Hello,

We build machining centres and lease them to workshops with repairs included, so every stopped axis costs us money. For their feed axes we need an AC servo motor with a holding brake and an absolute position encoder: 5,000 a year, at no more than 1,400 euro each.

It turns a ball screw of 10 mm lead, directly or by toothed belt. We need 22 N m at standstill, 18 N m at 2,000 rpm (3.8 kW) and 60 N m for short accelerations. Our amplifier runs from 200 V three-phase mains and gives 19 A, or 56 A at peak. The shaft must bear 4,400 N across its taper, 48 mm ahead of the mounting face, and 1,300 N along it. Under a steady 1,700 N across, the bearings should last 20,000 h at full speed. With the power off, the brake (90 V DC) must hold 30 N m. The control must read position to 0.25 µm at switch-on, without moving the axis; a 6 V battery in the cabinet may keep the turn count.

The motor must fit our machines: pilot 114.3 mm +0/-0.025, four M12 screws on a 200 mm circle, and a 1:10 taper, 32 mm at its large end, from 22 to 80 mm ahead of the mounting face, with a 7 mm Woodruff key and an M20 x 1.5 thread to 102 mm. Our cables have MS plugs 22-22, 20-29 and 10SL-3, and leave upward. There is room for 430 mm behind the mounting face, 195 mm across, and sockets up to 140 mm above the shaft's axis. The limit is 42 kg. Expect coolant and oil splash (IP65) and 5 to 40 °C.

Our fitters must be able to change the encoder with the motor on the machine, and the bearings, seal and brake in our workshop.

The maker is a motor factory with its own presses and machining. Its press dies give one piece a stroke, and its chamfer cutters cannot reach in close beside a tall wall.

The designer's answer:

**Torque within 430 mm**

The continuous 22 N m sizes the magnets and copper, the 4,400 N side load sizes the front bearing and shaft, and the price rules out the easy answer to the first.

Rare-earth magnets would give the shortest motor, but they are the dearest material I could put in it. I take ferrite, and ask whether it fits. I wind 18 coils of 11 turns into 36 slots, which is 396 conductors round a 54 mm bore radius, over 144 mm of sheets. At 19 A and a winding factor of 0.945, 22 N m needs a gap field of 22 x √2 / (396 x 19 x 0.945 x 0.144 x 0.054) = 0.56 T at its crest. Ferrite of 0.42 T keeps about 0.35 T when hot; on the rotor's surface that gives a fundamental of about 0.4 T at the crest. The stack would grow by nearly 60 mm, and the motor would pass 430 mm.

So the magnets stand on edge like spokes. Two 28 mm faces feed each pole, which is 42 mm wide at the bore, and the field is concentrated by a third, to about 0.53 T. This rough sum falls 5% short of 0.56 T, so a field calculation has to settle the stack's length. There are eight rows of two blocks. Ferrite is easiest to demagnetise when cold, hence a grade with at least 305 kA/m for the 5 °C start. Rods through the poles and two stainless end plates hold the pack; mild steel plates would short the magnets. With 36 slots and eight poles the rotor would cog every 5 degrees, so its two halves are offset by 2.5.

At the 1.17 N m/A aimed at, the motor generates 1.17 x 209 / √3 = 141 V between lines at 2,000 rpm, which leaves the amplifier room under 200 V. With 4.3 mm² a turn the copper runs at 4.4 A/mm². With some 33 m in each phase, the three together lose about 200 W hot.

**The stack is its own wall**

That heat has to leave without a fan. A round stack shrunk into a casing is the usual answer, and would fit in 195 mm. It costs one more large part and puts a joint in the way of the heat. I let the sheets be the outer wall, as an octagon 170 mm across its flats. A square would cover the M12 mounting screws at 100 mm radius. A circle of 170 mm would have no steel at 86 mm radius, where I want fasteners. The octagon has both.

Four 9 mm steel bars stand in alternate corners, with 1.2 mm of sheet outside them at the corner. A laser seam along each of these corners melts through to the bar and joins all 288 sheets. The bars are tapped M6 at both ends, for the stator ring in front and the rear housing behind. Four M6 x 90 bolts in the other corners hold the front housing to the ring, so the motor opens for repair without disturbing the wound stator. Steel end plates, turned true to the bore, carry 162 mm pilots that centre both castings.

The dies give one piece a stroke, so the rotor sheet cannot drop out of the middle of the stator sheet. Each has its own strip, and I accept the scrap.

The housings are aluminium; iron would add about 5 kg and use up the whole mass margin. Front and rear are gravity die-cast in A356, because their thick bosses would be porous as pressure castings. The thin ring is pressure die-cast in A380. Each gravity die has a slide for its socket pad and its lifting lug. The spot faces for the M12 heads lie beside the body, out of reach of the chamfer cutters, so their 1 mm rims stay square.

**The shaft under a belt**

The load acts 65 mm ahead of the front bearing's centre, and the bearings stand 293.5 mm apart. The front one therefore carries 1.22 times the side load. At 1,700 N, with its share of the rotor's weight, that is about 2,140 N. A 6207 (25.5 kN) would last 14,000 h; a 6208 (30.7 kN) lasts about 24,600 h. At a constant 4,400 N it lasts only some 1,500 h, so that figure is a limit and not a duty.

The C45 shaft is weakest in bending at the 34.5 mm undercut behind the seal: 4,400 N x 51 mm over 4,030 mm³ is 56 MPa. Even a sharp notch that trebles it to 168 MPa leaves it under the some 250 MPa that C45 bears in reversed bending. The front bearing locates the shaft both ways. The rear 6205 slides against a wave washer as the shaft warms.

**Holding the axis**

A brake at the rear would shed lining dust beside the encoder, and its torque would pass through every joint of the body. I put it in the front housing, which is bolted to the machine. Six springs of 235 N press a lined disc of 48 mm mean radius. At a friction of 0.28 one face would hold 19 N m, too little; two faces hold 6 x 235 x 2 x 0.048 x 0.28 = 38 N m.

The brake body also clamps the front bearing. Its nose stands on the outer ring and its back stays 0.25 mm off the housing's ribs, so a ring of any standard width is gripped. Three M6 screws at 8 N m give about 20 kN. At a friction of 0.12 on a 38 mm radius, that holds the brake against some 90 N m, and it takes the 1,300 N thrust. Notches in the armature and back plate leave these screws free, so the brake is gapped and tested as a unit before it goes in.

**Angle at switch-on**

On a 10 mm screw, 0.25 µm is 40,000 counts a turn. A resolver stands heat well, but is commonly out by some 10 arc minutes, which is 4.6 µm. I use a glass disc with tracks of 1,024, 1,023 and 992 lines. Each of the 1,024 lines is divided by 64, giving 65,536 counts, and the three tracks together give the angle at standstill. Two magnetic latches count turns from the battery. The encoder has its own bearings and housing, and a sprung cross-slide coupling drives it, so the motor shaft's float does not reach the disc.

**Leads and splash**

Each socket is wired on the bench and screwed to its open housing. Keyed plugs join the winding and brake leads inside, and a moulded guard keeps the rear leads off the rotor. Serrated washers on bare seats carry the earth from the rear housing through the stack to the ring.

A lip seal closes the shaft, an O-ring the front joint, liquid gasket the stack's ends, and flat gaskets the sockets. The cap is moulded in glass-filled PBT. Its screws bear on steel sleeves, so the plastic does not creep and the gasket's squeeze stays at 0.9 mm.

**Building and repairing**

The stator is welded, wound and varnished, then gets its ring and rear housing. The shaft takes the rotor pack, hub, brake and front bearing, and the front housing slides over them. The whole front half then enters the stator under a guide, as the magnets pull hard. Encoder and cap come last. In the workshop the encoder comes off first, then the front half is drawn out; with the brake's screws and plug undone, the housing slides off and leaves bearing and brake in view.

**Against the brief**

Still lacking before release are the costing, the field calculation, the encoder board's chips, and the tests and checks named in this list.

- Torque: not shown yet. The rough 0.53 T gives 21 N m at 19 A, and 61 N m at 56 A before saturation, against 22 and 60. The field calculation must show 0.56 T when hot, 60 N m with saturation, and magnets that survive 56 A at 5 °C. If torque is short, stack and magnets must be longer, by some 8 mm for the 22 N m; if the magnets would not survive, they must be thicker. Both torques, the 18 N m at full speed and the temperature rise at 40 °C are also to be tested.
- Shaft loads: met, at 168 MPa with the notch against some 250 MPa; the brake's screws hold 20 kN against the 1,300 N thrust.
- Bearing life: met for fatigue, at about 24,600 h against 20,000 h. The sealed grease is to be tested.
- Brake: met, 38 N m at the low friction against 30 N m. The coil should pull about 1,900 N against 1,480 N of spring when open; to be tested.
- Position: the resolution is met by calculation, at 0.15 µm a count. The accuracy is to be tested: a disc 0.003 mm off centre at 17.5 mm radius is already out by 0.27 µm. That alone misses 0.25 µm, so each encoder is measured on the bench against a finer one and its board stores the correction, which costs bench time. The board's chips are not drawn, and the sensor's pins and orientation must be checked against its data sheet before boards are ordered.
- Mounting, shaft end and sockets: met as drawn, with a pilot of 114.275 to 114.3 mm, four 13.5 mm holes on 200 mm, the 1:10 taper from 32 mm, its 7 mm key, M20 x 1.5 to 102 mm, and the three MS sockets facing up. The pilot needs its own gauge in inspection.
- Room: met, at 389 mm long, 176 mm across and 123 mm up to the sockets' dust caps, against 430, 195 and 140 mm.
- Mass: 37 kg estimated against 42 kg, to be weighed. On a single eye near the rear the motor would hang tilted and need a sling in front, which can slip off and let 37 kg fall on a fitter. So each housing has a lug for an M8 eye, one on either side of the centre of mass, which lies some 160 mm behind the mounting face. The middle between the eyes is 12 mm behind that centre, and the rear eye sits 4 mm lower, which puts the hook another 4 mm back; under two equal slings of 300 mm, with the hook some 340 mm above the centre of mass, the motor hangs within about 3 degrees of level.
- IP65: to be tested, with plugs mated.
- Encoder change on the machine: met by calculation. Eight screws and two plugs release it. If the pole angle then had to be stored again, the motor would have to go to a test bench, so shaft, encoder and winding keep common angles. The coupling slot is milled square to the rotor's keyway, and the pole next to the keyway, anticlockwise as seen from the shaft end, is always a north. Each encoder's zero is stored on its bench, with its slot at one angle to its screw holes, and each winding starts at the same slot beside a bar. I allow 0.25 degrees each for the milled slot, the stored zero and the places of the holes; clearance adds 0.35 at the encoder's screws and 0.2 at the rear housing's bolts. The sum of 1.3 degrees is 5.2 electrical degrees with eight poles, and costs 0.4% of the torque. The fitter only sets the axis's zero again at the control.
- Bearings, seal and brake: met, with a puller and a rotor guide.
- Price: missed until a costing shows it. Before release, material, bought parts, press and machine time, assembly, the encoder's bench time and the tools' share at 5,000 a year must be added up against the 1,400 euro. Ferrite magnets and the stack without a casing serve it.

design.py (build123d, millimetres) builds the pieces and their assembly, and ends with product, the parts list, where each made piece names the folder of its shop programs. Its other words: bodies: what moves as one, the first standing still; joins: how the copies of a body hold; joints: a tree, each at 0 in the pose drawn; loose: taken away before the rest moves; stops: copies that meet at the end of a range; springs: their two ends; cables: drawn only; order: each copy with the way it comes from, and how far; show: about six seconds of the product at work; stands: false if it is held, hung or bolted down; mounted: what a wall, door or bench holds; part_of: the larger machine; in_place: wound, tied or threaded where it sits; carries: the load of its use; yearly: how many are made in a year; spec: the ratings, loads, sizes and flows of such a product; drives: what moves each axis; tolerances: datums, sizes and fits that matter, by piece. Part 1 of 3:

FILE: design.py
"""Eight-pole AC servo motor, 22 N m, with holding brake and absolute encoder.

Pieces are drawn with the shaft along Z and Y up. Stations are measured from the flange face, toward the shaft end.
"""

import math
from functools import cache

from build123d import *


# ---------------------------------------------------------------- body
BODY = 170  # across the flats of the octagon
CORNER_R = 3
FRONT_LENGTH, RING_LENGTH, STACK_LENGTH, REAR_LENGTH = 82, 34, 150, 70
STACK_FRONT = -FRONT_LENGTH - RING_LENGTH
STACK_REAR = STACK_FRONT - STACK_LENGTH
REAR_FACE = STACK_REAR - REAR_LENGTH
BOLT_R = 86  # all bolts stand in the corners of the octagon
TIE_CORNER, LID_CORNER = 67.5, 112.5  # tie bolts in one set of four corners; flange bolts and cap screws in the other
BOLT_X, BOLT_Y = BOLT_R * math.cos(math.radians(TIE_CORNER)), BOLT_R * math.sin(math.radians(TIE_CORNER))
CLEARANCE = {3: 3.4, 4: 4.5, 5: 5.5, 6: 6.6}
PITCH = {3: 0.5, 4: 0.7, 5: 0.8, 6: 1, 8: 1.25}
LEAD = 0.5  # lead-in chamfers
EDGE = 0.3  # broken edges of the housings' turned faces and bolt holes

# castings
STOCK, FINE_STOCK = 1, 0.5  # on the machined faces of gravity and of pressure die castings
WALL = 5
SKIN_DRAFT, ROOM_DRAFT, DRAFT = 0.6, 1.2, 3
ROOM_R = 78  # mouth of the front housing
ROOM_ACROSS = BODY - 2 * WALL + 1  # mouths of the stator ring and the rear housing
RIB = 3

# ---------------------------------------------------------------- front housing
FLANGE, FLANGE_R, FLANGE_T, FLANGE_PARTING = 174, 16, 10, 7
MOUNT_R, MOUNT_HOLE = 100, 13.5
MOUNT_BOSS, MOUNT_BOSS_H, MOUNT_BOSS_DRAFT = 27, 6, 12
MOUNT_SEAT_D, MOUNT_SEAT_DEPTH = 20, STOCK  # spot faces for M12 socket heads
SWELL_R = 8.6  # the flange edge swells round each sunk bolt
SINK_D, SINK_DEPTH = 11, 7
PILOT_D, PILOT_H = 114.3 - 0.01, 6  # standard pilot 114.3 +0/-0.025
PILOT_BAND = [-0.015, 0.01]  # that standard, on the pilot as drawn
DISH_D, DISH_DEPTH = 80, 1
SEAL = (35, 62, 7)  # bore, outside, width
SEAL_SEAT, SEAL_LIP_D, SEAL_LIP_T = -2, 57, 1.5
FRONT_BEARING = (40, 80, 18)  # 6208
FRONT_SEAT = -8
FRONT_RING = FRONT_SEAT - FRONT_BEARING[2]
FRONT_HUB_FACE = FRONT_RING + 0.5
FRONT_RELIEF_D, FRONT_HUB_R = 71, 45
RIB_ANGLE, RIB_COUNT = 15, 6
BRAKE_SEAT, BRAKE_SEAT_R, BRAKE_REGISTER = -30, 56, 3
BEARING_NIP = 0.25  # the brake stands on the outer ring, this far off the ribs, so its screws clamp a ring of any standard width
SPIGOT_D, SPIGOT_H, SPIGOT_BORE = 158, 7, 149
DOWEL_R, DOWEL_ANGLE, DOWEL_D, DOWEL_LENGTH, DOWEL_DEPTH = 84.5, 118, 4, 12, 7
DOWEL_SLOT_W, DOWEL_FLOAT = DOWEL_D + 0.04, 0.4  # a radial slot: the spigot centres the housing, and the dowel only clocks it
BRAKE_PAD, BRAKE_PAD_Y, BRAKE_PAD_Z = 27, 90, -62
FRONT_LUG_X, FRONT_LUG_Y, FRONT_LUG_Z, FRONT_LUG_D = 44, 88, -32, 20  # across the centre of mass from the rear lug, so that the motor hangs level
CHANNEL_WALL, CHANNEL_FLOOR, CHANNEL_END = 2, 83, -9.5

# ---------------------------------------------------------------- stator ring, rear housing, cap
NOTCH_W, NOTCH_DEPTH = 11.5, 7
BOLT_SEAT_W, BOLT_WASHER = 10.6, (6.4, 10, 0.7)  # bare, milled seats and serrated washers earth the housings to the stack
ORING = (154, 2)
GROOVE_D, GROOVE_W, GROOVE_Z = 154.8, 2.65, 2
POCKET_X, POCKET_Y, POCKET_DEPTH = 26, 74, 21
POWER_PAD, POWER_PAD_Y, POWER_PAD_Z = 42, 99, 25
LUG_X, LUG_Y, LUG_Z, LUG_W = -53.5, 84, 23, 18
REAR_BEARING = (25, 52, 15)  # 6205
REAR_SEAT, WAVE_GAP, REAR_HUB_R, REAR_HUB_H = 16, 2, 30.5, 35
REAR_BORE_D, REAR_RIB_H = REAR_BEARING[1] + 0.01, 24  # H6: the outer ring slides
CREEP_RING, CREEP_GROOVE_D, CREEP_GROOVE_Z = (52, 2), 55.3, 24  # an O-ring keeps that ring from turning in its warm seat
WAVE_BORE, WAVE_D, WAVE_T, WAVE_FREE = 43, 51, 0.8, 3.1  # three waves, 163 N/mm: 180 N, and 130 to 230 N over 0.3 each way
CODER_PILOT_D, CODER_SCREW_R = 44, 41
EARTH_R, EARTH_ANGLE, EARTH_H, EARTH_BOSS_D = 46, 72, 16, 13
GROMMET_R, GROMMET_ANGLE, GROMMET_HOLE, GROMMET_BORE = 58, 30, 12, 2.8  # the thermostat's plug passes the hole
GUARD_BORE, GUARD_R, GUARD_WALL, GUARD_H = 66, 48, 2, 34
LINK_R, LINK_ANGLE = 62, 135  # the winding's plug
GASKET_T, GASKET_GAP = 1, 0.8  # under the receptacles: as cut, and as squeezed
CAP_GAP, SLEEVE_BORE, SLEEVE_D, CAP_EAR_D = 0.5, 5.4, 7.5, 10.6  # the cap's screws draw four steel sleeves on to the housing
CAP_LIP, CAP_GROOVE_W, CAP_GROOVE_DEPTH, CAP_SEAL_W, CAP_SEAL_H = 1.2, 2.8, 3, 1.8, 4.4  # the gasket is squeezed by 0.9, a fifth
REAR_ACROSS = BODY - 2 * (REAR_LENGTH + STOCK) * math.tan(math.radians(SKIN_DRAFT))
CAP_RIM, CAP_BODY, CAP_STEP, CAP_STEP_ACROSS, CAP_WALL, CAP_DRAFT = 5.5, 46.5, 6, 140, 3, 1
CAP_ACROSS, CAP_FLOOR, CAP_RIDGE, CAP_FOOT = 162, 73, 24.5, 27.5  # eight flutes clear the screws
FLUTE_WALL = 4.2  # carries the gasket past the bolt pockets
CAP_BLEND = CAP_WALL / 2  # inside corners
SIGNAL_PAD, SIGNAL_PAD_Y, SIGNAL_PAD_Z = 39, 83, 26
INSERT_D, INSERT_LENGTH, INSERT_THREAD = 4.05, 6, 5.2  # under its knurl
DIMPLE_D, DIMPLE_DEPTH, GATE_D = 14, 0.8, 5
LABEL, LABEL_T, LABEL_Z = 52, 0.2, -236

# MS3102 box receptacles: flange, hole pitch, thread diameter, height over the flange, rear shell diameter and length
POWER = dict(flange=41.3, pitch=31.8, shell=34.9, height=19, rear=31.7, tail=10)  # shell 22
SIGNAL = dict(flange=38.1, pitch=29.4, shell=31.8, height=19, rear=28.5, tail=10)  # shell 20
BRAKE = dict(flange=25.4, pitch=18.3, shell=15.9, height=14.3, rear=15.9, tail=7)  # shell 10SL
SOCKET_T, SHELL_WALL, SOCKET_PLAY = 3, 2.2, 1
POWER_PIN_D, POWER_PIN_PITCH, SIGNAL_PIN_D, PIN_HEIGHT, PIN_TAIL = 3.6, 11, 1.6, 15, 13
BRAKE_PIN_HEIGHT, BRAKE_PIN_TAIL = 13, 9
DUST_WALL, DUST_BRIM, DUST_DEPTH, DUST_GATE_D = 1, 3.2, 12, 1.6

# ---------------------------------------------------------------- stator
SHEET = 0.5
END_T, END_BORE, END_PILOT_D, END_PILOT_H = 3, 156, 162, 2  # the end plates' pilots centre both housings on the stator's bore
SHEETS = round((STACK_LENGTH - 2 * END_T) / SHEET)  # nominal: sheets are added or taken until the pressed stack is as long as its bars
BORE_R, SLOTS, SLOT_R, SLOT_NECK_R, SLOT_MOUTH, TOOTH = 54, 36, 75, 56, 3, 5
SLOT_ANGLE = 360 / SLOTS
BAR_D, BAR_HOLE, BAR_THREAD = 9, 9.1, 18
LINER, CUFF, WEDGE = 0.25, 3, 1
HEAD_R, HEAD_OUTER_R, HEAD_START, HEAD_HEIGHT, HEAD_OUTER_HEIGHT = 66, 75, 4, 25, 20

# ---------------------------------------------------------------- rotor
POLES, AIR_GAP, CROWN = 8, 0.7, 1
ROTOR_R = BORE_R - AIR_GAP
HALF = round(STACK_LENGTH / 2 / SHEET)  # nominal: each half is stacked to its height, within one sheet
MAGNET = (28, 15, 74.5)  # radial, across, long
MAGNET_R, MAGNET_PLAY, POLE_LIP, SPOKE, ROTOR_HUB_R = 23, 0.1, 1.5, 1, 22
SKEW = 1.25  # the rod holes stand off the pole centres, so a half that is turned over is offset by twice this
ROD_R, ROD_HOLE, ROD_LENGTH = 42, 5.1, 178
PLATE_D, PLATE_T = 104, 6
CORE_D, PLATE_BORE = 40, 40.03  # the plates turn on the shaft until the rods clock them
CORE_NUT, CORE_PITCH, CORE_NUT_FACE, CORE_NUT_SLOT = (58, 9), 1.5, 50, (6, 2.5)  # KM8; it takes up 2 mm of stack each way
DRIVE_W, DRIVE_DEPTH, DRIVE_PLAY, DRIVE_TONGUE = 6, 2.3, 0.03, 2  # a tongue in every sheet lies in a long keyway

# ---------------------------------------------------------------- shaft
TAPER_D, TAPER_START, TAPER_END, TAPER = 32, 22, 80, 1 / 10  # standard taper end
TIP_D, TIP_PITCH, TIP_END = 20, 1.5, 102
RELIEF, RELIEF_W = 2.3, 3.15  # behind both threads
SEAL_RAMP, SEAL_END, UNDERCUT = 15, 12, 0.5
CLIP_LAND, CLIP_D, CLIP_W, CLIP_T = -3, 37.5, 1.85, 1.75  # DIN 471 40
SHOULDER_D, HUB_BORE, COLLAR_D, NECK_D = 47, 48, 54, 31
BEARING_GRIP = 0.01  # tight seats
FRONT_BAND = [-0.008, 0.008]  # 40 k6 on the seat as drawn, so that the loaded inner ring cannot creep
HUB_FRONT, HUB_LENGTH, HUB_LEAD = -67, 20, 0.8
HUB_BAND = [-0.005, 0.015]  # on the ground seat as drawn, so that every hub is tight
HUB_NOSE_R, HUB_NOSE, HUB_POINT, PUNCH_LAND = 29, 3, 2.2, 0.2  # a cone centres the disc before the pointed teeth meet it
HUB_KEY = (8, 7, 18)  # DIN 6885 A
HUB_KEY_SINK = 4
WOODRUFF_D, WOODRUFF_W, WOODRUFF_H, WOODRUFF_Z, WOODRUFF_FLOOR = 28, 7, 11, 48, 6.2  # JIS B 1301 7 x 28, for the 7 mm keyway of hubs on this taper
REAR_RING = REAR_FACE + REAR_SEAT + WAVE_GAP
SHAFT_REAR = -324
CENTRE_D = 3.5
NUT_D, NUT_LENGTH, NUT_BORE = 25, 26, 23
STUD_D, STUD_END, STUD_THREAD, STUD_PITCH = 9, 159, 19, 1.25
NET_START, NET_END, NET_WALL, NET_MESHES, NET_ROW = 30, 90, 0.8, 10, 6

# ---------------------------------------------------------------- brake
BRAKE_D, BRAKE_BORE, BRAKE_T, BRAKE_SCREW_R, BRAKE_SINK = 140, 52, 28, 62.5, 9
BRAKE_NOSE_D, BRAKE_NOSE, BRAKE_RECESS = 82, FRONT_RING - BRAKE_SEAT, 1.5
COIL_IN, COIL_OUT, COIL_DEPTH, LEAD_HOLE, LEAD_Z, LEAD_ANGLE = 37, 54, 21, 6, 15, 120
SPRINGS, SPRING_ANGLE, SPRING_D, SPRING_WIRE, SPRING_COILS, SPRING_FREE = 6, RIB_ANGLE + 30, 11, 2, 6, 27.6
SPRING_POCKET, SPRING_DEPTH = 11.5, 21
BRAKE_GAP, ARMATURE_T, BACK_D, BACK_T, BACK_BORE = 0.3, 7.8, 143, 4.8, 76
SPRING_FITTED = SPRING_DEPTH + BRAKE_GAP
DISC_D, DISC_T, LINING_BORE, LINING_T = 112, 2, 80, 4
SPLINES, SPLINE_ROOT, SPLINE_TIP, SPLINE_W, SPLINE_PLAY = 12, 31.5, 35, 8, 0.1
SPACER_D, SPACER_BORE, SPACER_EDGE, SPACER_PLAY, SPACER_ANGLE = 12, 6.4, 0.3, 0.3, RIB_ANGLE + 60
SPACER_SEAT_D, SPACER_SINK = 12.1, 3
SHIM = (6, 12, 0.5)  # DIN 988, captive under the spacers; picked in steps of 0.1 to set the gap
BRAKE_ROOM = BRAKE_GAP + ARMATURE_T + DISC_T + 2 * LINING_T
SPACER_LENGTH = BRAKE_ROOM + SPACER_SINK - SHIM[2]
LEAD_NOTCH_R, LEAD_NOTCH_W, BRAKE_LINK_XY = 64, 8, (-14, 55)
POLE_FACE = BRAKE_SEAT - BRAKE_T
ARMATURE_REAR = POLE_FACE - BRAKE_GAP - ARMATURE_T
BACK_REAR = POLE_FACE - BRAKE_ROOM - BACK_T

# ---------------------------------------------------------------- encoder, from the rear face rearward
CROSS_D, CROSS_T, CROSS_FLOAT, TONGUE_H, SLOT_W, SLOT_DEPTH = 24, 3, 0.6, 3.5, 4, 4
TONGUE_W, TONGUE_LEAD, FINGER_T, FINGER_SLIT, FINGER_ROOT, FINGER_TIP, FINGER_BEND = 3.8, 0.3, 1, 1.2, 2.6, 10.5, 0.15
CODER_NOSE = SHAFT_REAR - CROSS_T - 2 * CROSS_FLOAT - REAR_FACE
CODER_D, CODER_T, CODER_PILOT_H = 92, 5, 3
CUP_R, CUP_WALL, CUP_H = 32.5, 3, 27
CODER_BEARING = (8, 19, 6)  # 698
CODER_SPREAD, CODER_SHOULDER_D, CODER_LIP_D, CODER_LIP_T, CODER_HUB_R = 6, 11, 16.5, 2, 13
CODER_SEAT = 2 * CODER_BEARING[2] + CODER_SPREAD
CODER_SPRING = (16.4, 18.4)  # between the outer rings, which are glued under its 25 N
CARRIER_D, CARRIER_NOSE, CARRIER_T, CARRIER_PILOT_H = 22, 2.5, 3.5, 1.8
TURN_MAGNET = (10, 2)
GLASS_D, GLASS_BORE, GLASS_T = 39, 13, 1  # 1.1 under the sensor's face
GLASS_SEAT = CODER_SEAT + CARRIER_NOSE + CARRIER_T
TRACK_R, LAMP_SEAT, LAMP_SEAT_D, LAMP_SINK, LAMP_SLOT = 17.5, 12, 5.9, 1, 3.6
PEG_R, PEG_ANGLES, PEG_D, PEG_LENGTH, PEG_DEPTH, PEG_HOLE = 28.5, (40, 210), 2.5, 8, 5, 2.6  # two pegs locate the board, and so its sensor
LAMP_PAD_R, LAMP_PITCH, LAMP_HOLE = 26.5, 2.54, 1
BOARD_D, BOARD_T, BOARD_SCREW_R, BOARD_SCREW_ANGLE, BOARD_HOLE = 64, 1.6, 28, 0, 3.2
COVER_R, COVER_WALL, COVER_H, EAR_W, EAR_T = 34, 2, 35, 9, 4
PLUG_PITCH, PLUG_R, SIGNAL_WAYS, SIGNAL_ANGLE, THERMAL_WAYS, THERMAL_ANGLE = 2, 29, 7, 90, 2, 180 - GROMMET_ANGLE  # Molex DuraClik, side entry
HEADER_DEPTH, HEADER_H, PLUG_H, PLUG_PROUD = 8.5, 6.4, 4.8, 2.5

# Keyed sockets with one mounting ear, and their plugs
POWER_LINK = dict(pitch=6.5, width=21, height=8.5, length=18, depth=8, grip=10, ear=(CODER_SCREW_R - LINK_R, -4))
BRAKE_LINK = dict(pitch=3, width=8.5, height=5.5, length=12, depth=6, grip=5, ear=(8.5, -6))
LINK_EAR_W, LINK_EAR_T, LINK_WALL = 7, 2, 0.8

AXIS_HEIGHT = BOLT_Y + SWELL_R


# ================================================================ sketches
def polar(r, angle):
    return r * math.cos(math.radians(angle)), r * math.sin(math.radians(angle))


def ring_of(r, count, start):
    return [polar(r, start + 360 * k / count) for k in range(count)]


def turned(points, angle):
    """Corner points (x, y) or (x, y, radius), turned about the origin."""
    c, s = polar(1, angle)
    return [(x * c - y * s, x * s + y * c, *rest) for x, y, *rest in points]


def both_sides(half):
    """Corner points above the X axis, after their mirror image."""
    return [(x, -y, *rest) for x, y, *rest in reversed(half)] + list(half)


def all_round(points, count):
    return [p for k in range(count) for p in turned(points, 360 * k / count)]


def corner(before, point, after):
    """A corner as the path takes it: its point, or start, middle and end of the arc that rounds it."""
    p = Vector(point[:2])
    if len(point) < 3:
        return [p]
    a, b = (Vector(before[:2]) - p).normalized(), (Vector(after[:2]) - p).normalized()
    r, half = point[2], math.radians(a.get_angle(b)) / 2
    return [p + a * (r / math.tan(half)), p + (a + b).normalized() * (r / math.sin(half) - r), p + b * (r / math.tan(half))]


def grown(points, by):
    """A counter-clockwise outline with rounded corners, moved outward."""
    moved = []
    for before, (x, y, r), after in zip(points[-1:] + points, points, points[1:] + points[:1]):
        a, b = (Vector(x, y) - Vector(before[:2])).normalized(), (Vector(after[:2]) - Vector(x, y)).normalized()
        step = Vector(a.Y + b.Y, -a.X - b.X) * (by / (1 + a.dot(b)))
        moved.append((x + step.X, y + step.Y, r + math.copysign(by, a.cross(b).Z)))
    return moved


def outline(points, plane=Plane.XY):
    """A sketch through corner points; a third number rounds that corner."""
    if sum(a[0] * b[1] - a[1] * b[0] for a, b in zip(points, points[1:] + points[:1])) < 0:
        points = points[::-1]
    corners = [corner(*three) for three in zip(points[-1:] + points, points, points[1:] + points[:1])]
    edges = []
    for this, following in zip(corners, corners[1:] + corners[:1]):
        edges += [Edge.make_three_point_arc(*this)] if len(this) > 1 else []
        edges += [Edge.make_line(this[-1], following[0])] if (this[-1] - following[0]).length > 1e-6 else []
    return Sketch([plane * Face(Wire(edges))])


def section(points):
    """A half section (radius, z) to revolve about Z."""
    return outline(points, Plane.XZ)


def level(z):
    return Plane.XY.offset(z)


def top_plane(y, z, x=0):
    """A plane that looks up along Y."""
    return Plane((x, y, z), x_dir=(1, 0, 0), z_dir=(0, 1, 0))


def tan(angle):
    return math.tan(math.radians(angle))


def octagon(across, corner=CORNER_R):
    return all_round([(across / 2, across / 2 * tan(22.5), corner)], 8)


def square(side, corner):
    return all_round([(side / 2, side / 2, corner)], 4)


def screw_square(socket):
    return [p[:2] for p in square(socket["pitch"], 0)]


def discs(plane, centres, d):
    with BuildSketch(plane) as sketch:
        with Locations(centres):
            Circle(d / 2)
    return sketch.sketch


def edges_at(part, test):
    return [e for e in part.edges() if all(test(e @ t) for t in (0, 0.5, 1))]


def rim_of(part, z):
    """The outer edge of the largest flat face at z."""
    return max((face for face in part.faces().filter_by(Plane.XY) if abs(face.center().Z - z) < 0.01), key=lambda face: face.area).outer_wire()


def drilled(d, depth, flat=False):
    """Half section of a drilled hole that goes down from z = 0."""
    return [(0, 0), (d / 2, 0), (d / 2, -depth), (0, -depth - (0 if flat else d / 2 * tan(20)))]


def reamed(d, depth, flat=False):
    """The drill goes a little deeper than the reamer."""
    pilot = round(d - 0.2, 1)
    return [(0, 0), (d / 2, 0), (d / 2, -depth), (pilot / 2, -depth), *drilled(pilot, depth + 1, flat)[-2:]]


def broken_mouth(d):
    """Half section of the countersink that breaks a hole's edge."""
    return [(0, 0), (d / 2 + EDGE, 0), (0, -d / 2 - EDGE)]


def tap_drill(d):
    return round(d - PITCH[d] + 0.01, 1)


def drill_depth(d, thread):
    return thread + 3 * PITCH[d]


def tapped(d, thread):
    """Half section of a blind tapped hole, plain at its major diameter."""
    return [(0, 0), (d / 2, 0), (d / 2, -thread), (tap_drill(d) / 2, -thread), *drilled(tap_drill(d), drill_depth(d, thread))[-2:]]


def holes(profile, plane, centres):
    """The solids of a pattern of holes that go into the plane."""
    with BuildPart() as hole:
        revolve(section(profile), Axis.Z)
    return [plane.location * Pos(x, y) * hole.part.solid() for x, y in centres]


def underside(z):
    """A plane that looks toward -Z; its X is the piece's, its Y the piece's -Y."""
    return Plane((0, 0, z), x_dir=(1, 0, 0), z_dir=(0, 0, -1))


def from_below(centres):
    return [(x, -y) for x, y in centres]


CENTRE = [(0, 0)]
TIE_BOLTS, LID_BOLTS, MOUNT_HOLES = ring_of(BOLT_R, 4, TIE_CORNER), ring_of(BOLT_R, 4, LID_CORNER), ring_of(MOUNT_R, 4, 45)
BRAKE_SCREWS, SPACERS = ring_of(BRAKE_SCREW_R, 3, RIB_ANGLE), ring_of(BRAKE_SCREW_R, 3, SPACER_ANGLE)
SPRING_SEATS = ring_of(BRAKE_SCREW_R, SPRINGS, SPRING_ANGLE)
DOWEL = [polar(DOWEL_R, DOWEL_ANGLE)]
CODER_SCREWS, COVER_SCREWS = ring_of(CODER_SCREW_R, 4, 45), ring_of(CODER_SCREW_R, 2, 22.5)
BOARD_SCREWS, PEGS = ring_of(BOARD_SCREW_R, 3, BOARD_SCREW_ANGLE), [polar(PEG_R, angle) for angle in PEG_ANGLES]
GUARD_SCREWS = [polar(CODER_SCREW_R, LINK_ANGLE + angle) for angle in (90, 180, 270)]
EARTH, GROMMET = [polar(EARTH_R, EARTH_ANGLE)], [polar(GROMMET_R, GROMMET_ANGLE)]
CAP_SCREWS = [(-x, y) for x, y in LID_BOLTS]
RODS = ring_of(ROD_R, POLES, 180 / POLES)
THREAD = dict(socket=8, guard=7, brake=14, flange=17, cap=12.5, coder=10, earth=10, lug=14, spacer=12, board=8)  # depths
REGISTER_D, REGISTER_DEPTH = END_PILOT_D + 0.03, END_PILOT_H + 0.5


# ================================================================ housings
def socket_core(socket, y, z):
    """The tapered pin that cores a receptacle's hole."""
    with BuildPart() as part:
        drop = y - ROOM_R + 8
        extrude(discs(top_plane(y + 1, z), [(0, 0)], socket["rear"] + SOCKET_PLAY + 2 * drop * tan(2)), -drop - 1, taper=2)
    return part.part


@cache
def front_blank():
    """The outside of the front housing as cast; z = 0 is the finished flange face."""
    with BuildPart() as part:
        plate = outline(square(FLANGE, FLANGE_R), level(-FLANGE_PARTING))
        extrude(plate, FLANGE_PARTING + STOCK, taper=DRAFT / 2)
        extrude(plate, FLANGE_PARTING - FLANGE_T, taper=DRAFT)
        fillet(part.faces().sort_by(Axis.Z)[0].edges(), 1)
        length = FRONT_LENGTH + STOCK - FLANGE_PARTING
        extrude(outline(octagon(BODY + 2 * length * tan(SKIN_DRAFT)), level(-FLANGE_PARTING)), -length, taper=SKIN_DRAFT)
        # bosses under the mounting bolts, blended into the body and the flange
        boss = both_sides([(MOUNT_R + MOUNT_BOSS / 2, MOUNT_BOSS / 2, MOUNT_BOSS / 2 - 0.5), (ROOM_R, MOUNT_BOSS / 2 + 3)])
        for angle in range(45, 360, 90):
            extrude(outline(turned(boss, angle), level(-FLANGE_T)), -MOUNT_BOSS_H, taper=MOUNT_BOSS_DRAFT)
        slant = lambda p: (abs(p.X) + abs(p.Y)) / math.sqrt(2)
        on_body = lambda p: abs(slant(p) - BODY / 2 - (p.Z + FRONT_LENGTH + STOCK) * tan(SKIN_DRAFT)) < 0.01
        crest = lambda p: abs(p.Z + FLANGE_T + MOUNT_BOSS_H) < 0.01
        by_boss = lambda p: abs(abs(p.X) - abs(p.Y)) < MOUNT_BOSS
        fillet([e for e in edges_at(part, crest) if not on_body(e @ 0.5)], 2.5)
        foot = lambda p: abs(p.Z + FLANGE_T) < 0.01 and math.hypot(abs(p.X) - MOUNT_HOLES[0][0], abs(p.Y) - MOUNT_HOLES[0][1]) < MOUNT_BOSS / 2 + 0.5
        fillet([e for e in part.edges() if any(foot(e @ t) for t in (0, 1)) and abs((e @ 0.5).Z + FLANGE_T) < 0.01], 1.5)
        fillet(edges_at(part, lambda p: on_body(p) and -FLANGE_T - MOUNT_BOSS_H - 0.01 < p.Z and by_boss(p)), 2.5)
        swell = discs(level(-FLANGE_PARTING), LID_BOLTS, 2 * SWELL_R)
        extrude(swell, FLANGE_PARTING + STOCK, taper=DRAFT / 2)
        extrude(swell, -1.5, taper=DRAFT)
        revolve(section([(0, 0), (PILOT_D / 2 + STOCK + 0.2, 0), (PILOT_D / 2 + STOCK, PILOT_H + STOCK), (DISH_D / 2 + 1, PILOT_H + STOCK),
                         (DISH_D / 2 - 1, PILOT_H - DISH_DEPTH), (0, PILOT_H - DISH_DEPTH)]), Axis.Z)
        revolve(section([(0, SEAL_SEAT + STOCK), (SEAL[1] / 2 - STOCK - 0.5, SEAL_SEAT + STOCK), (SEAL[1] / 2 - STOCK, PILOT_H), (0, PILOT_H)]), Axis.Z, mode=Mode.SUBTRACT)
        # lug for an M8 lifting eye, rooted in the corner that has no flange bolt
        drop = 24
        extrude(discs(top_plane(FRONT_LUG_Y - drop, FRONT_LUG_Z, FRONT_LUG_X), CENTRE, FRONT_LUG_D + 2 * drop * tan(2)), drop, taper=2)
        # pad of the brake receptacle, and the walled channel from it to the flange
        rise = BRAKE_PAD_Y - CHANNEL_FLOOR
        foot = BRAKE_PAD + 2 * rise * tan(DRAFT)
        extrude(outline(square(foot, 3), top_plane(CHANNEL_FLOOR, BRAKE_PAD_Z)), rise, taper=DRAFT)
        half, run = BRAKE_PAD / 2, -FLANGE_PARTING - BRAKE_PAD_Z
        extrude(outline([(half + 0.5, CHANNEL_FLOOR), (half, FLANGE / 2, 0.8), (-half, FLANGE / 2, 0.8), (-half - 0.5, CHANNEL_FLOOR)], level(BRAKE_PAD_Z + half - 3)), run - half + 3)
        inside, start, end = half - CHANNEL_WALL + 0.5, BRAKE_PAD_Z + foot / 2 + 0.5, CHANNEL_END
        extrude(outline([(inside, -start, 2), (-inside, -start, 2), (-inside, -end, 2), (inside, -end, 2)], top_plane(FLANGE / 2 + 1, 0)), CHANNEL_FLOOR - FLANGE / 2 - 1, taper=DRAFT, mode=Mode.SUBTRACT)
        extrude(discs(level(STOCK), MOUNT_HOLES, MOUNT_HOLE - 2 * STOCK), -FLANGE_PARTING - STOCK, taper=2, mode=Mode.SUBTRACT)
        extrude(discs(level(-FLANGE_T - MOUNT_BOSS_H), MOUNT_HOLES, MOUNT_HOLE - 2 * STOCK + 0.1), FLANGE_T + MOUNT_BOSS_H - FLANGE_PARTING, taper=2, mode=Mode.SUBTRACT)
    return part.part


@cache
def front_room():
    """What the core leaves hollow in the front housing."""
    mouth, hub, bore = -FRONT_LENGTH - STOCK, FRONT_HUB_FACE - STOCK, FRONT_BEARING[1] / 2 - STOCK
    wall_r = ROOM_R - (FRONT_LENGTH - WALL) * tan(ROOM_DRAFT)
    with BuildPart() as part:
        revolve(section([(0, mouth - 1), (ROOM_R, mouth - 1), (wall_r, -WALL, 2), (PILOT_D / 2 - 3.5, -WALL, 1), (PILOT_D / 2 - 4, PILOT_H - WALL, 1.5),
                         (FRONT_HUB_R + 1.2, PILOT_H - WALL, 1.5), (FRONT_HUB_R, hub), (bore, hub), (bore - 0.7, FRONT_SEAT - STOCK), (FRONT_RELIEF_D / 2 + 0.2, FRONT_SEAT - STOCK),
                         (FRONT_RELIEF_D / 2, SEAL_SEAT - SEAL_LIP_T, 1), (SEAL_LIP_D / 2 + 0.2, SEAL_SEAT - SEAL_LIP_T), (SEAL_LIP_D / 2, SEAL_SEAT + STOCK), (0, SEAL_SEAT + STOCK)]), Axis.Z)
        # ribs; their outer steps centre the brake
        for first, last, top in ((FRONT_HUB_R - 2, BRAKE_SCREW_R, FRONT_RING + 3), (BRAKE_SEAT_R, ROOM_R + 2, BRAKE_SEAT - STOCK), (BRAKE_D / 2 - 2, ROOM_R + 2, BRAKE_SEAT - BRAKE_REGISTER)):
            root = RIB / 2 + (2 - BRAKE_SEAT + BRAKE_REGISTER) * tan(1.5)
            for k in range(RIB_COUNT):
                extrude(outline(turned(both_sides([(last, root), (first, root)]), RIB_ANGLE + 360 * k / RIB_COUNT), level(2)), top - 2, taper=1.5, mode=Mode.SUBTRACT)
        extrude(discs(level(2), BRAKE_SCREWS, 15), BRAKE_SEAT - STOCK - 2, taper=2, mode=Mode.SUBTRACT)
    return part.part


BRAKE_LAND, MOUNT_SEAT = BRAKE_SEAT + BEARING_NIP, MOUNT_SEAT_DEPTH - FLANGE_T - MOUNT_BOSS_H
FRONT_REAR_CUTS = [(0, -FRONT_LENGTH - 1), (FLANGE, -FRONT_LENGTH - 1), (FLANGE, -FRONT_LENGTH), (SPIGOT_D / 2 + LEAD, -FRONT_LENGTH), (SPIGOT_D / 2, -FRONT_LENGTH + 1.5),
                   (SPIGOT_D / 2, -FRONT_LENGTH + SPIGOT_H + 1), (BRAKE_D / 2 + LEAD, -FRONT_LENGTH + SPIGOT_H + 1), (BRAKE_D / 2 + LEAD, BRAKE_SEAT - BRAKE_REGISTER),
                   (BRAKE_D / 2, BRAKE_SEAT - BRAKE_REGISTER + LEAD), (BRAKE_D / 2, BRAKE_LAND), (FRONT_HUB_R + 3, BRAKE_LAND), (FRONT_HUB_R + 3, FRONT_HUB_FACE),
                   (FRONT_BEARING[1] / 2 + LEAD, FRONT_HUB_FACE), (FRONT_BEARING[1] / 2, FRONT_HUB_FACE + LEAD), (FRONT_BEARING[1] / 2, FRONT_SEAT), (0, FRONT_SEAT)]
FRONT_FACE_CUTS = [(0, PILOT_H + 1), (FLANGE, PILOT_H + 1), (FLANGE, 0), (PILOT_D / 2, 0, 0.4), (PILOT_D / 2, PILOT_H - LEAD), (PILOT_D / 2 - LEAD, PILOT_H),
                   (SEAL[1] / 2 + LEAD, PILOT_H), (SEAL[1] / 2 + LEAD, PILOT_H - DISH_DEPTH), (SEAL[1] / 2, PILOT_H - DISH_DEPTH - 1), (SEAL[1] / 2, SEAL_SEAT), (0, SEAL_SEAT)]


def make_front_housing():
    with BuildPart() as part:
        add(front_blank())
        add([front_room(), socket_core(BRAKE, BRAKE_PAD_Y, BRAKE_PAD_Z)], mode=Mode.SUBTRACT)
        revolve(section(FRONT_REAR_CUTS), Axis.Z, mode=Mode.SUBTRACT)
        revolve(section(FRONT_FACE_CUTS), Axis.Z, mode=Mode.SUBTRACT)
        for z in (0, -FRONT_LENGTH):
            chamfer(rim_of(part, z).edges(), EDGE)
        with Locations(MOUNT_HOLES):
            Hole(MOUNT_HOLE / 2)
        with Locations(LID_BOLTS):
            CounterBoreHole(CLEARANCE[6] / 2, SINK_D / 2, SINK_DEPTH)
        extrude(discs(level(MOUNT_SEAT), MOUNT_HOLES, MOUNT_SEAT_D), -MOUNT_BOSS_H, mode=Mode.SUBTRACT)
        for d, plane, centres in ((SINK_D, level(0), LID_BOLTS), (MOUNT_HOLE, level(0), MOUNT_HOLES), (MOUNT_HOLE, underside(MOUNT_SEAT), MOUNT_HOLES)):
            add(holes(broken_mouth(d), plane, centres), mode=Mode.SUBTRACT)
        add(holes(tapped(6, THREAD["brake"]), underside(BRAKE_LAND), from_below(BRAKE_SCREWS)), mode=Mode.SUBTRACT)
        # the dowel's slot, with its lead-in, over a drilled start
        with BuildSketch(level(-FRONT_LENGTH)):
            with Locations(DOWEL):
                SlotCenterToCenter(2 * DOWEL_FLOAT, DOWEL_SLOT_W, rotation=DOWEL_ANGLE)
        extrude(amount=DOWEL_DEPTH, mode=Mode.SUBTRACT)
        chamfer(part.edges(Select.LAST).group_by(Axis.Z)[0], EDGE)
        add(holes(drilled(DOWEL_D - 0.2, DOWEL_DEPTH + 1), underside(-FRONT_LENGTH), from_below(DOWEL)), mode=Mode.SUBTRACT)
        add(holes(tapped(3, THREAD["socket"]), top_plane(BRAKE_PAD_Y, BRAKE_PAD_Z), screw_square(BRAKE)), mode=Mode.SUBTRACT)
        add(holes(tapped(8, THREAD["lug"]), top_plane(FRONT_LUG_Y, FRONT_LUG_Z, FRONT_LUG_X), CENTRE), mode=Mode.SUBTRACT)
    return part.part


def bolt_notch(width, corner):
    """A notch round the top tie bolt, open to the outside."""
    left, right, end = BOLT_X - width / 2, BOLT_X + width / 2, BOLT_Y - width / 2
    return [(right, BODY), (left, BODY), (left, end, corner), (right, end, corner)]


@cache
def ring_blank():
    """The outside of the stator ring as cast; z = 0 lies on the stack."""
    with BuildPart() as part:
        extrude(outline(octagon(BODY + 0.4), level(-FINE_STOCK)), RING_LENGTH + 2 * FINE_STOCK, taper=0.8)
        for angle in range(0, 360, 90):
            extrude(outline(turned(bolt_notch(NOTCH_W, 5.5), angle), level(RING_LENGTH + FINE_STOCK)), -NOTCH_DEPTH, taper=DRAFT, mode=Mode.SUBTRACT)
        extrude(discs(level(RING_LENGTH), [(0, 0)], SPIGOT_D + 2 * FINE_STOCK + 0.4), SPIGOT_H + FINE_STOCK, taper=DRAFT / 2)
        extrude(discs(level(RING_LENGTH + FINE_STOCK), LID_BOLTS, 4.5), -17, taper=1.5, mode=Mode.SUBTRACT)
    return part.part


@cache
def ring_room():
    """Room for the front coil ends between the bosses of the bolts, and the pins that core these."""
    top, ledge = RING_LENGTH + SPIGOT_H + FINE_STOCK, RING_LENGTH - 4
    with BuildPart() as part:
        extrude(outline(octagon(ROOM_ACROSS), level(-1 - FINE_STOCK)), ledge + 1 + FINE_STOCK, taper=1.5)
        extrude(discs(level(ledge), TIE_BOLTS + LID_BOLTS, 16), -ledge - 2, taper=1.5, mode=Mode.SUBTRACT)
        extrude(discs(level(ledge), DOWEL, 9), -ledge - 2, taper=1.5, mode=Mode.SUBTRACT)
        fillet(part.faces().sort_by(Axis.Z)[-1].edges(), 1)
        revolve(section([(0, ledge), (SPIGOT_BORE / 2 + 0.6, ledge), (SPIGOT_BORE / 2, top), (0, top)]), Axis.Z)
        extrude(discs(level(-1 - FINE_STOCK), TIE_BOLTS, 6.1), 25, taper=1.5)
        extrude(discs(level(-1 - FINE_STOCK), LID_BOLTS, 7), 13, taper=2)
    return part.part


RING_SPIGOT_D = SPIGOT_D - 0.03
RING_TOP = RING_LENGTH + SPIGOT_H
REGISTER = [(0, 0), (REGISTER_D / 2 + LEAD, 0), (REGISTER_D / 2, -LEAD), (REGISTER_D / 2, -REGISTER_DEPTH), (0, -REGISTER_DEPTH)]
BOLT_SEAT = bolt_notch(BOLT_SEAT_W, BOLT_SEAT_W / 2 - 0.01)
RING_BOLT_SEAT, REAR_BOLT_SEAT = RING_LENGTH - NOTCH_DEPTH, POCKET_DEPTH + STOCK


def make_stator_ring():
    r, groove = RING_SPIGOT_D / 2, RING_LENGTH + GROOVE_Z
    with BuildPart() as part:
        add(ring_blank())
        add(ring_room(), mode=Mode.SUBTRACT)
        split(bisect_by=Plane.XY)
        revolve(section([(0, RING_TOP + 1), (BODY, RING_TOP + 1), (BODY, RING_LENGTH), (r, RING_LENGTH, 0.4), (r, groove), (GROOVE_D / 2, groove), (GROOVE_D / 2, groove + GROOVE_W),
                         (r, groove + GROOVE_W), (r, RING_TOP - LEAD), (r - LEAD, RING_TOP), (0, RING_TOP)]), Axis.Z, mode=Mode.SUBTRACT)
        with Locations(TIE_BOLTS):
            Hole(CLEARANCE[6] / 2)
        for angle in range(0, 360, 90):
            extrude(outline(turned(BOLT_SEAT, angle), level(RING_BOLT_SEAT)), STOCK, mode=Mode.SUBTRACT)
        add(holes(REGISTER, underside(0), CENTRE), mode=Mode.SUBTRACT)
        add(holes(tapped(6, THREAD["flange"]), level(RING_LENGTH), LID_BOLTS), mode=Mode.SUBTRACT)
        add(holes(reamed(DOWEL_D - 0.02, DOWEL_DEPTH), level(RING_LENGTH), DOWEL), mode=Mode.SUBTRACT)
    return part.part


def corner_pocket(inset=0):
    return [(POCKET_X - inset, POCKET_Y - inset, 4 + inset), (BODY / 2, POCKET_Y - inset), (BODY / 2, BODY), (POCKET_X - inset, BODY)]


def lifting_lug():
    """The lug for an M8 lifting eye, blended into a patch that lies just under the slanted face."""
    drop, rise = 34, 20
    half, across = LUG_W / 2 + drop * tan(2), BODY / 2 - (REAR_LENGTH + STOCK - LUG_Z) * tan(SKIN_DRAFT) - 0.2
    with BuildPart() as part:
        extrude(outline(both_sides([(-LUG_X / 2, half), (-half, half, half - 0.2)]), top_plane(LUG_Y - drop, LUG_Z, LUG_X)), drop + rise, taper=2)
        extrude(outline(turned(both_sides([(across, BODY / 3), (across - 30, BODY / 3)]), 135), level(LUG_Z)), half + 4, both=True)
        fillet(edges_at(part, lambda p: abs((p.Y - p.X) / math.sqrt(2) - across) < 0.01 and abs(p.Z - LUG_Z) < half + 1 and LUG_X - LUG_W < p.X < LUG_X / 2 + 1), 2.5)
        extrude(outline([(LUG_X / 2 - 2, LUG_Y), (LUG_X - LUG_W, LUG_Y), (LUG_X - LUG_W, LUG_Y - drop - 6), (LUG_X / 2 - 2, LUG_Y - drop - 6)]), REAR_LENGTH, mode=Mode.INTERSECT)
    return part.part


@cache
def rear_blank():
    """The outside of the rear housing as cast; z = 0 is the finished rear face."""
    with BuildPart() as part:
        extrude(outline(octagon(BODY), level(REAR_LENGTH + STOCK)), -REAR_LENGTH - 2 * STOCK, taper=SKIN_DRAFT)
        for angle in range(0, 360, 90):
            extrude(outline(turned(corner_pocket(POCKET_DEPTH * tan(2)), angle), level(-STOCK)), POCKET_DEPTH + STOCK, taper=2, mode=Mode.SUBTRACT)
        lip = lambda p: abs(max(abs(p.X), abs(p.Y)) - POCKET_Y) < 1 and min(abs(p.X), abs(p.Y)) > BOLT_X + 10
        fillet([e for e in edges_at(part, lip) if e.length > POCKET_DEPTH], 4)
        # pad of the power receptacle
        rise = POWER_PAD_Y - ROOM_R
        extrude(outline(square(POWER_PAD + 2 * rise * tan(1.5), 4.5), top_plane(ROOM_R, POWER_PAD_Z)), rise, taper=1.5)
        on_top = lambda p: abs(p.Y - BODY / 2 + (REAR_LENGTH + STOCK - p.Z) * tan(SKIN_DRAFT)) < 0.01
        fillet(edges_at(part, lambda p: on_top(p) and abs(p.X) < POWER_PAD / 2 + 1 and abs(p.Z - POWER_PAD_Z) < POWER_PAD / 2 + 1), 1.2)
        add(lifting_lug())
    return part.part


@cache
def rear_room():
    """Room for the rear coil ends and the leads, round the bearing hub."""
    mouth, bore, top = REAR_LENGTH + STOCK, REAR_BEARING[1] / 2 - STOCK, REAR_HUB_H
    with BuildPart() as part:
        extrude(outline(octagon(ROOM_ACROSS), level(mouth + 1)), WALL - mouth - 1, taper=ROOM_DRAFT)
        extrude(discs(level(0), TIE_BOLTS, 17), mouth + 2, taper=ROOM_DRAFT, mode=Mode.SUBTRACT)
        for angle in range(0, 360, 90):
            extrude(outline(turned(corner_pocket(WALL), angle)), POCKET_DEPTH + WALL, taper=2, mode=Mode.SUBTRACT)
        extrude(discs(level(0), LID_BOLTS, 13), 19, taper=2, mode=Mode.SUBTRACT)
        for angle in (45, 135, 180, 225, 270, 315, 0):
            extrude(outline(turned(both_sides([(BODY / 2, RIB / 2 + 0.8), (REAR_HUB_R - 2, RIB / 2 + 0.8)]), angle)), REAR_RIB_H, taper=2, mode=Mode.SUBTRACT)
        extrude(discs(level(0), CODER_SCREWS, 9.5), REAR_RIB_H, taper=2, mode=Mode.SUBTRACT)
        extrude(discs(level(0), EARTH, EARTH_BOSS_D), EARTH_H + STOCK, taper=DRAFT, mode=Mode.SUBTRACT)
        revolve(section([(0, 0), (REAR_HUB_R + 1.2, 0), (REAR_HUB_R, top), (0, top)]), Axis.Z, mode=Mode.SUBTRACT)
        revolve(section([(0, -STOCK), (CODER_PILOT_D / 2 - STOCK - 0.7, -STOCK), (CODER_PILOT_D / 2 - STOCK, REAR_SEAT + STOCK), (bore - 0.7, REAR_SEAT + STOCK), (bore, top), (bore, top + 1), (0, top + 1)]), Axis.Z)
        fillet(edges_at(part, lambda p: abs(p.Z - WALL) < 0.01 and math.hypot(p.X, p.Y) > REAR_HUB_R), 1)
    return part.part


REAR_BORE_CUTS = [(0, REAR_LENGTH + 1), (BODY, REAR_LENGTH + 1), (BODY, REAR_LENGTH), (REAR_BORE_D / 2 + 1, REAR_LENGTH), (REAR_BORE_D / 2 + 1, REAR_HUB_H),
                  (REAR_BORE_D / 2, REAR_HUB_H - 1), (REAR_BORE_D / 2, CREEP_GROOVE_Z + GROOVE_W), (CREEP_GROOVE_D / 2, CREEP_GROOVE_Z + GROOVE_W), (CREEP_GROOVE_D / 2, CREEP_GROOVE_Z),
                  (REAR_BORE_D / 2, CREEP_GROOVE_Z), (REAR_BORE_D / 2, REAR_SEAT), (CODER_PILOT_D / 2, REAR_SEAT), (CODER_PILOT_D / 2, LEAD), (CODER_PILOT_D / 2 + LEAD, 0),
                  (BODY, 0), (BODY, -1), (0, -1)]
GUARD_BOSSES = GUARD_SCREWS + [polar(CODER_SCREW_R, LINK_ANGLE)]


def make_rear_housing():
    with BuildPart() as part:
        add(rear_blank())
        add([rear_room(), socket_core(POWER, POWER_PAD_Y, POWER_PAD_Z)], mode=Mode.SUBTRACT)
        revolve(section(REAR_BORE_CUTS), Axis.Z, mode=Mode.SUBTRACT)
        for z in (0, REAR_LENGTH):
            chamfer(rim_of(part, z).edges(), EDGE)
        with Locations(TIE_BOLTS):
            Hole(CLEARANCE[6] / 2)
        with Locations(GROMMET):
            Hole(GROMMET_HOLE / 2)
        for angle in range(0, 360, 90):
            extrude(outline(turned(BOLT_SEAT, angle), level(REAR_BOLT_SEAT)), -2 * STOCK, mode=Mode.SUBTRACT)
        add(holes(REGISTER, level(REAR_LENGTH), CENTRE), mode=Mode.SUBTRACT)
        add(holes(tapped(3, THREAD["guard"]), level(REAR_RIB_H), GUARD_BOSSES), mode=Mode.SUBTRACT)
        extrude(discs(level(EARTH_H), EARTH, EARTH_BOSS_D), 2 * STOCK, mode=Mode.SUBTRACT)
        add(holes(tapped(4, THREAD["earth"]), level(EARTH_H), EARTH), mode=Mode.SUBTRACT)
        add(holes(tapped(5, THREAD["cap"]), underside(0), from_below(LID_BOLTS)), mode=Mode.SUBTRACT)
        add(holes(tapped(4, THREAD["coder"]), underside(0), CODER_SCREWS), mode=Mode.SUBTRACT)
        add(holes(tapped(3, THREAD["socket"]), top_plane(POWER_PAD_Y, POWER_PAD_Z), screw_square(POWER)), mode=Mode.SUBTRACT)
        add(holes(tapped(8, THREAD["lug"]), top_plane(LUG_Y, LUG_Z, LUG_X), [(0, 0)]), mode=Mode.SUBTRACT)
    return part.part


def cap_outline(wall=0, flute_wall=0, radii=(1.5, 2, 2)):
    """An octagon with a ridge on each main flat and a flute at each corner."""
    top, floor, slant = CAP_ACROSS / 2 - wall, CAP_FLOOR - flute_wall, (CAP_ACROSS / 2 - wall) * math.sqrt(2)
    corners = [(top, CAP_RIDGE - flute_wall), (floor, CAP_FOOT - 1.1 * flute_wall), (floor, slant - floor)]
    return all_round(both_sides([(*xy, r) for xy, r in zip(corners, radii)]), 4)


CAP_HOLLOW = cap_outline(CAP_WALL, FLUTE_WALL, (2.5, 5, 2.5))


def seal_band(width, plane):
    """A band along the middle of the cap's groove."""
    middle = CAP_LIP + CAP_GROOVE_W / 2
    return outline(grown(CAP_HOLLOW, middle + width / 2), plane) - outline(grown(CAP_HOLLOW, middle - width / 2), plane)


@cache
def cap_blank():
    """The outside of the cap; z = 0 is its rim face, and z runs rearward."""
    with BuildPart() as part:
        extrude(outline(octagon(REAR_ACROSS)), CAP_RIM, taper=CAP_DRAFT)
        fillet(part.faces().sort_by(Axis.Z)[-1].edges(), 0.5)
        extrude(discs(Plane.XY, CAP_SCREWS, CAP_EAR_D), CAP_RIM, taper=CAP_DRAFT)
        extrude(outline(cap_outline(), level(CAP_RIM)), CAP_BODY - CAP_RIM, taper=CAP_DRAFT)
        extrude(outline(octagon(CAP_STEP_ACROSS, 4), level(CAP_BODY)), CAP_STEP, taper=DRAFT)
        fillet(part.faces().sort_by(Axis.Z)[-1].edges(), 1.5)
        rise = SIGNAL_PAD_Y - CAP_ACROSS / 2 + 2
        extrude(outline(square(SIGNAL_PAD + 2 * rise * tan(2), 3), top_plane(SIGNAL_PAD_Y - rise, SIGNAL_PAD_Z)), rise, taper=2)
        end = CAP_BODY + CAP_STEP
        revolve(section([(GATE_D / 2, end), (GATE_D / 2 + 0.2, end - DIMPLE_DEPTH), (DIMPLE_D / 2 - 1, end - DIMPLE_DEPTH), (DIMPLE_D / 2, end)]), Axis.Z, mode=Mode.SUBTRACT)
    return part.part


@cache
def cap_room():
    """The hollow of the cap, the groove of its gasket and the pins for its sleeves."""
    with BuildPart() as part:
        extrude(outline(CAP_HOLLOW), CAP_BODY - CAP_WALL, taper=CAP_DRAFT)
        fillet(part.faces().sort_by(Axis.Z)[-1].edges(), CAP_BLEND)
        extrude(outline(octagon(CAP_STEP_ACROSS - 2 * CAP_WALL), level(CAP_BODY - CAP_WALL - CAP_BLEND)), CAP_STEP + CAP_BLEND, taper=DRAFT)
        fillet(part.faces().sort_by(Axis.Z)[-1].edges(), CAP_BLEND)
        extrude(seal_band(CAP_GROOVE_W, Plane.XY), CAP_GROOVE_DEPTH)
        extrude(discs(Plane.XY, CAP_SCREWS, SLEEVE_D - 0.1), CAP_RIM)
    return part.part


def cap_pins():
    """Pins for the receptacle's hole and its four inserts."""
    with BuildPart() as part:
        add(socket_core(SIGNAL, SIGNAL_PAD_Y, SIGNAL_PAD_Z))
        extrude(discs(top_plane(SIGNAL_PAD_Y + 1, SIGNAL_PAD_Z), screw_square(SIGNAL), 4), -9)
    return part.part


def make_cap():
    with BuildPart() as part:
        add(cap_blank())
        add([cap_room(), cap_pins()], mode=Mode.SUBTRACT)
    return part.part

def flat_piece(points, thickness, cutouts=(), rounds=()):
    """A blank of even thickness: an outline or a diameter, less shaped and round holes."""
    with BuildPart() as part:
        extrude(outline(points) if isinstance(points, list) else discs(Plane.XY, [(0, 0)], points), thickness)
        for cutout in cutouts:
            extrude(outline(cutout), thickness, mode=Mode.SUBTRACT)
        for centres, d in rounds:
            extrude(discs(Plane.XY, centres, d), thickness, mode=Mode.SUBTRACT)
    return part.part


def turned_piece(points):
    with BuildPart() as part:
        revolve(section(points), Axis.Z)
    return part.part


def sleeve(bore, outside, length, edge=0.0):
    """Half section of a tube with chamfered edges."""
    a, b, c = bore / 2, outside / 2, edge
    if not c:
        return [(a, 0), (b, 0), (b, length), (a, length)]
    return [(a + c, 0), (b - c, 0), (b, c), (b, length - c), (b - c, length), (a + c, length), (a, length - c), (a, c)]


def make_cap_gasket():
    with BuildPart() as part:
        extrude(seal_band(CAP_SEAL_W, Plane.XY), CAP_SEAL_H)
    return part.part


def make_cap_sleeve():
    return turned_piece(sleeve(SLEEVE_BORE, SLEEVE_D, CAP_RIM + CAP_GAP, 0.2))


def guard_room():
    """The hollow of the lead guard."""
    return turned_piece([(0, GUARD_WALL), (GUARD_R, GUARD_WALL, 1), (GUARD_R + GUARD_H * tan(CAP_DRAFT), GUARD_H), (0, GUARD_H)])


def make_lead_guard():
    """A cup inside the rear coil ends, which shuts all leads off from the rotor."""
    outer = GUARD_R + GUARD_WALL
    with BuildPart() as part:
        extrude(discs(Plane.XY, CENTRE, 2 * outer), GUARD_H, taper=-CAP_DRAFT)
        add(guard_room(), mode=Mode.SUBTRACT)
        Hole(GUARD_BORE / 2)
        with Locations(GUARD_SCREWS):
            Hole(CLEARANCE[3] / 2)
        # room for the ear of the winding's socket
        extrude(outline(turned(both_sides([(outer + 1, LINK_EAR_W / 2 + 1), (GUARD_BORE / 2 - 1, LINK_EAR_W / 2 + 1)]), LINK_ANGLE)), LINK_EAR_T + 1, taper=DRAFT, mode=Mode.SUBTRACT)
    return part.part


LABEL_OUTLINE = square(LABEL, 1.5)


def make_label():
    return flat_piece(LABEL_OUTLINE, LABEL_T)


# ================================================================ stator
def slot_side(r, inset=0.0):
    """Half the width of a slot between parallel teeth."""
    return r * tan(SLOT_ANGLE / 2) - TOOTH / 2 - inset


def slot_body(start, inset):
    return both_sides([(SLOT_R - inset, slot_side(SLOT_R, inset), 2.5 - inset), (start, slot_side(start, inset))])


SLOT_OUTLINE = both_sides([(SLOT_R, slot_side(SLOT_R), 2.5), (SLOT_NECK_R, slot_side(SLOT_NECK_R)), (BORE_R + 1, SLOT_MOUTH / 2), (BORE_R - 1, SLOT_MOUTH / 2)])
SLOT_ANGLES = [SLOT_ANGLE * (k + 0.5) for k in range(SLOTS)]


def make_stator_lamination():
    with BuildPart() as part:
        with BuildSketch():
            add(outline(octagon(BODY)))
            Circle(BORE_R, mode=Mode.SUBTRACT)
            with PolarLocations(0, SLOTS, SLOT_ANGLES[0]):
                add(outline(SLOT_OUTLINE), mode=Mode.SUBTRACT)
            with Locations(TIE_BOLTS):
                Circle(BAR_HOLE / 2, mode=Mode.SUBTRACT)
        extrude(amount=SHEET)
    return part.part


END_SIDE = [(END_PILOT_D - 2 * LEAD, END_T + END_PILOT_H), (END_PILOT_D, END_T + END_PILOT_H - LEAD), (END_PILOT_D, END_T, 0.4)]


def make_end_plate():
    """z = 0 lies on the sheets. Face and pilot are cut from the stator's bore after welding."""
    with BuildPart() as part:
        extrude(outline(octagon(BODY)), END_T)
        revolve(section([(0, END_T + END_PILOT_H), *[(d / 2, *rest) for d, *rest in END_SIDE], (END_PILOT_D / 2 + 1, END_T), (0, END_T - 1)]), Axis.Z)
        Hole(END_BORE / 2)
        with Locations(TIE_BOLTS):
            Hole(BAR_HOLE / 2)
    return part.part


def make_stator_bar():
    with BuildPart() as part:
        Cylinder(BAR_D / 2, STACK_LENGTH, align=(Align.CENTER, Align.CENTER, Align.MIN))
        chamfer(part.edges().filter_by(GeomType.CIRCLE), LEAD)
        add(holes(tapped(6, BAR_THREAD), level(STACK_LENGTH), CENTRE) + holes(tapped(6, BAR_THREAD), underside(0), CENTRE), mode=Mode.SUBTRACT)
    return part.part


COIL_R = SLOT_NECK_R + WEDGE + 0.1


def make_slot_liner():
    """Aramid paper, folded to the slot and closed over the wires; it stands out of the stack at both ends."""
    with BuildPart() as part:
        extrude(outline(slot_body(SLOT_NECK_R + 0.05, 0.02), level(-CUFF)), STACK_LENGTH + 2 * CUFF)
        extrude(outline(slot_body(COIL_R - 0.1, 0.02 + LINER), level(-CUFF)), STACK_LENGTH + 2 * CUFF, mode=Mode.SUBTRACT)
    return part.part


def coil_head(first, last, inner, outer, under, top):
    """The arch of a coil from one slot to another, over the end of the stack at z = 0."""
    leg, span = 0.44 * SLOT_ANGLE, SLOT_ANGLES[last] - SLOT_ANGLES[first]
    upright = lambda angle: Plane.XZ.rotated((0, 0, SLOT_ANGLES[first] + angle))
    with BuildPart() as part:
        revolve(outline([(inner, HEAD_START), (outer, HEAD_START), (outer, top), (inner, top)], upright(-leg)), Axis.Z, span + 2 * leg)
        fillet(part.edges().filter_by(GeomType.LINE).group_by(Axis.Z)[-1], top - under)
        revolve(outline([(inner - 1, 0), (outer + 1, 0), (outer + 1, under), (inner - 1, under)], upright(leg)), Axis.Z, span - 2 * leg, mode=Mode.SUBTRACT)
    return part.part


def make_winding():
    """18 coils in two planes, six to a phase, 11 turns of 4.3 mm2 each, joined in star; the links are laced into a ring at each end."""
    heads = [coil_head(0, 5, COIL_R - 0.2, HEAD_R, 16, HEAD_HEIGHT), coil_head(1, 4, COIL_R - 0.2, HEAD_R, 7, 15), coil_head(3, 8, HEAD_R + 0.5, HEAD_OUTER_R, 8, HEAD_OUTER_HEIGHT)]
    with BuildPart() as end:
        with PolarLocations(0, SLOTS // 6):
            add(heads)
        revolve(section([(HEAD_R - 2, 12), (HEAD_R + 3, 12), (HEAD_R + 3, 18), (HEAD_R - 2, 18)]), Axis.Z)
    with BuildPart() as part:
        with BuildSketch(level(-HEAD_START - 1)):
            with PolarLocations(0, SLOTS, SLOT_ANGLES[0]):
                add(outline([p[:2] for p in both_sides([(SLOT_R - 0.4, 1.4), (SLOT_R - 2.2, slot_side(SLOT_R - 2.2, 0.4)), (COIL_R, slot_side(COIL_R, 0.35))])]))
        extrude(amount=STACK_LENGTH + 2 * HEAD_START + 2)
        add([Pos(0, 0, STACK_LENGTH) * end.part, mirror(end.part, Plane.XY, mode=Mode.PRIVATE)])
    return part.part


def make_thermostat():
    with BuildPart() as part:
        extrude(outline(both_sides([(3.5, 8, 1.5), (-3.5, 8, 1.5)])), 3.5)
    return part.part


# ================================================================ rotor
def pole_outline():
    """One crowned pole on the X axis, with the windows of the magnets on both sides of it."""
    half, side, top = 180 / POLES, MAGNET[1] / 2 + MAGNET_PLAY, MAGNET_R + MAGNET[0] + MAGNET_PLAY
    spoke = lambda u: u * tan(half) - SPOKE / 2 / math.cos(math.radians(half))
    window = [(MAGNET_R, 1.5), (ROTOR_HUB_R, 2.2, 0.5), (ROTOR_HUB_R - 1.4, spoke(ROTOR_HUB_R - 1.4), 0.5), (MAGNET_R, spoke(MAGNET_R), 0.5),
              (MAGNET_R + 1.5, side, 0.5), (top, side), (top, side - POLE_LIP), (ROTOR_R - CROWN - 0.2, side - POLE_LIP)]
    flank = turned(window, -half)
    x, y = flank[-1]
    sag = ROTOR_R - x
    crown_r = (y * y + sag * sag) / (2 * sag)
    apex = x + y * y / (crown_r - sag)
    return flank + [(apex, 0, crown_r - 0.01)] + [(u, -v, *rest) for u, v, *rest in reversed(flank)]
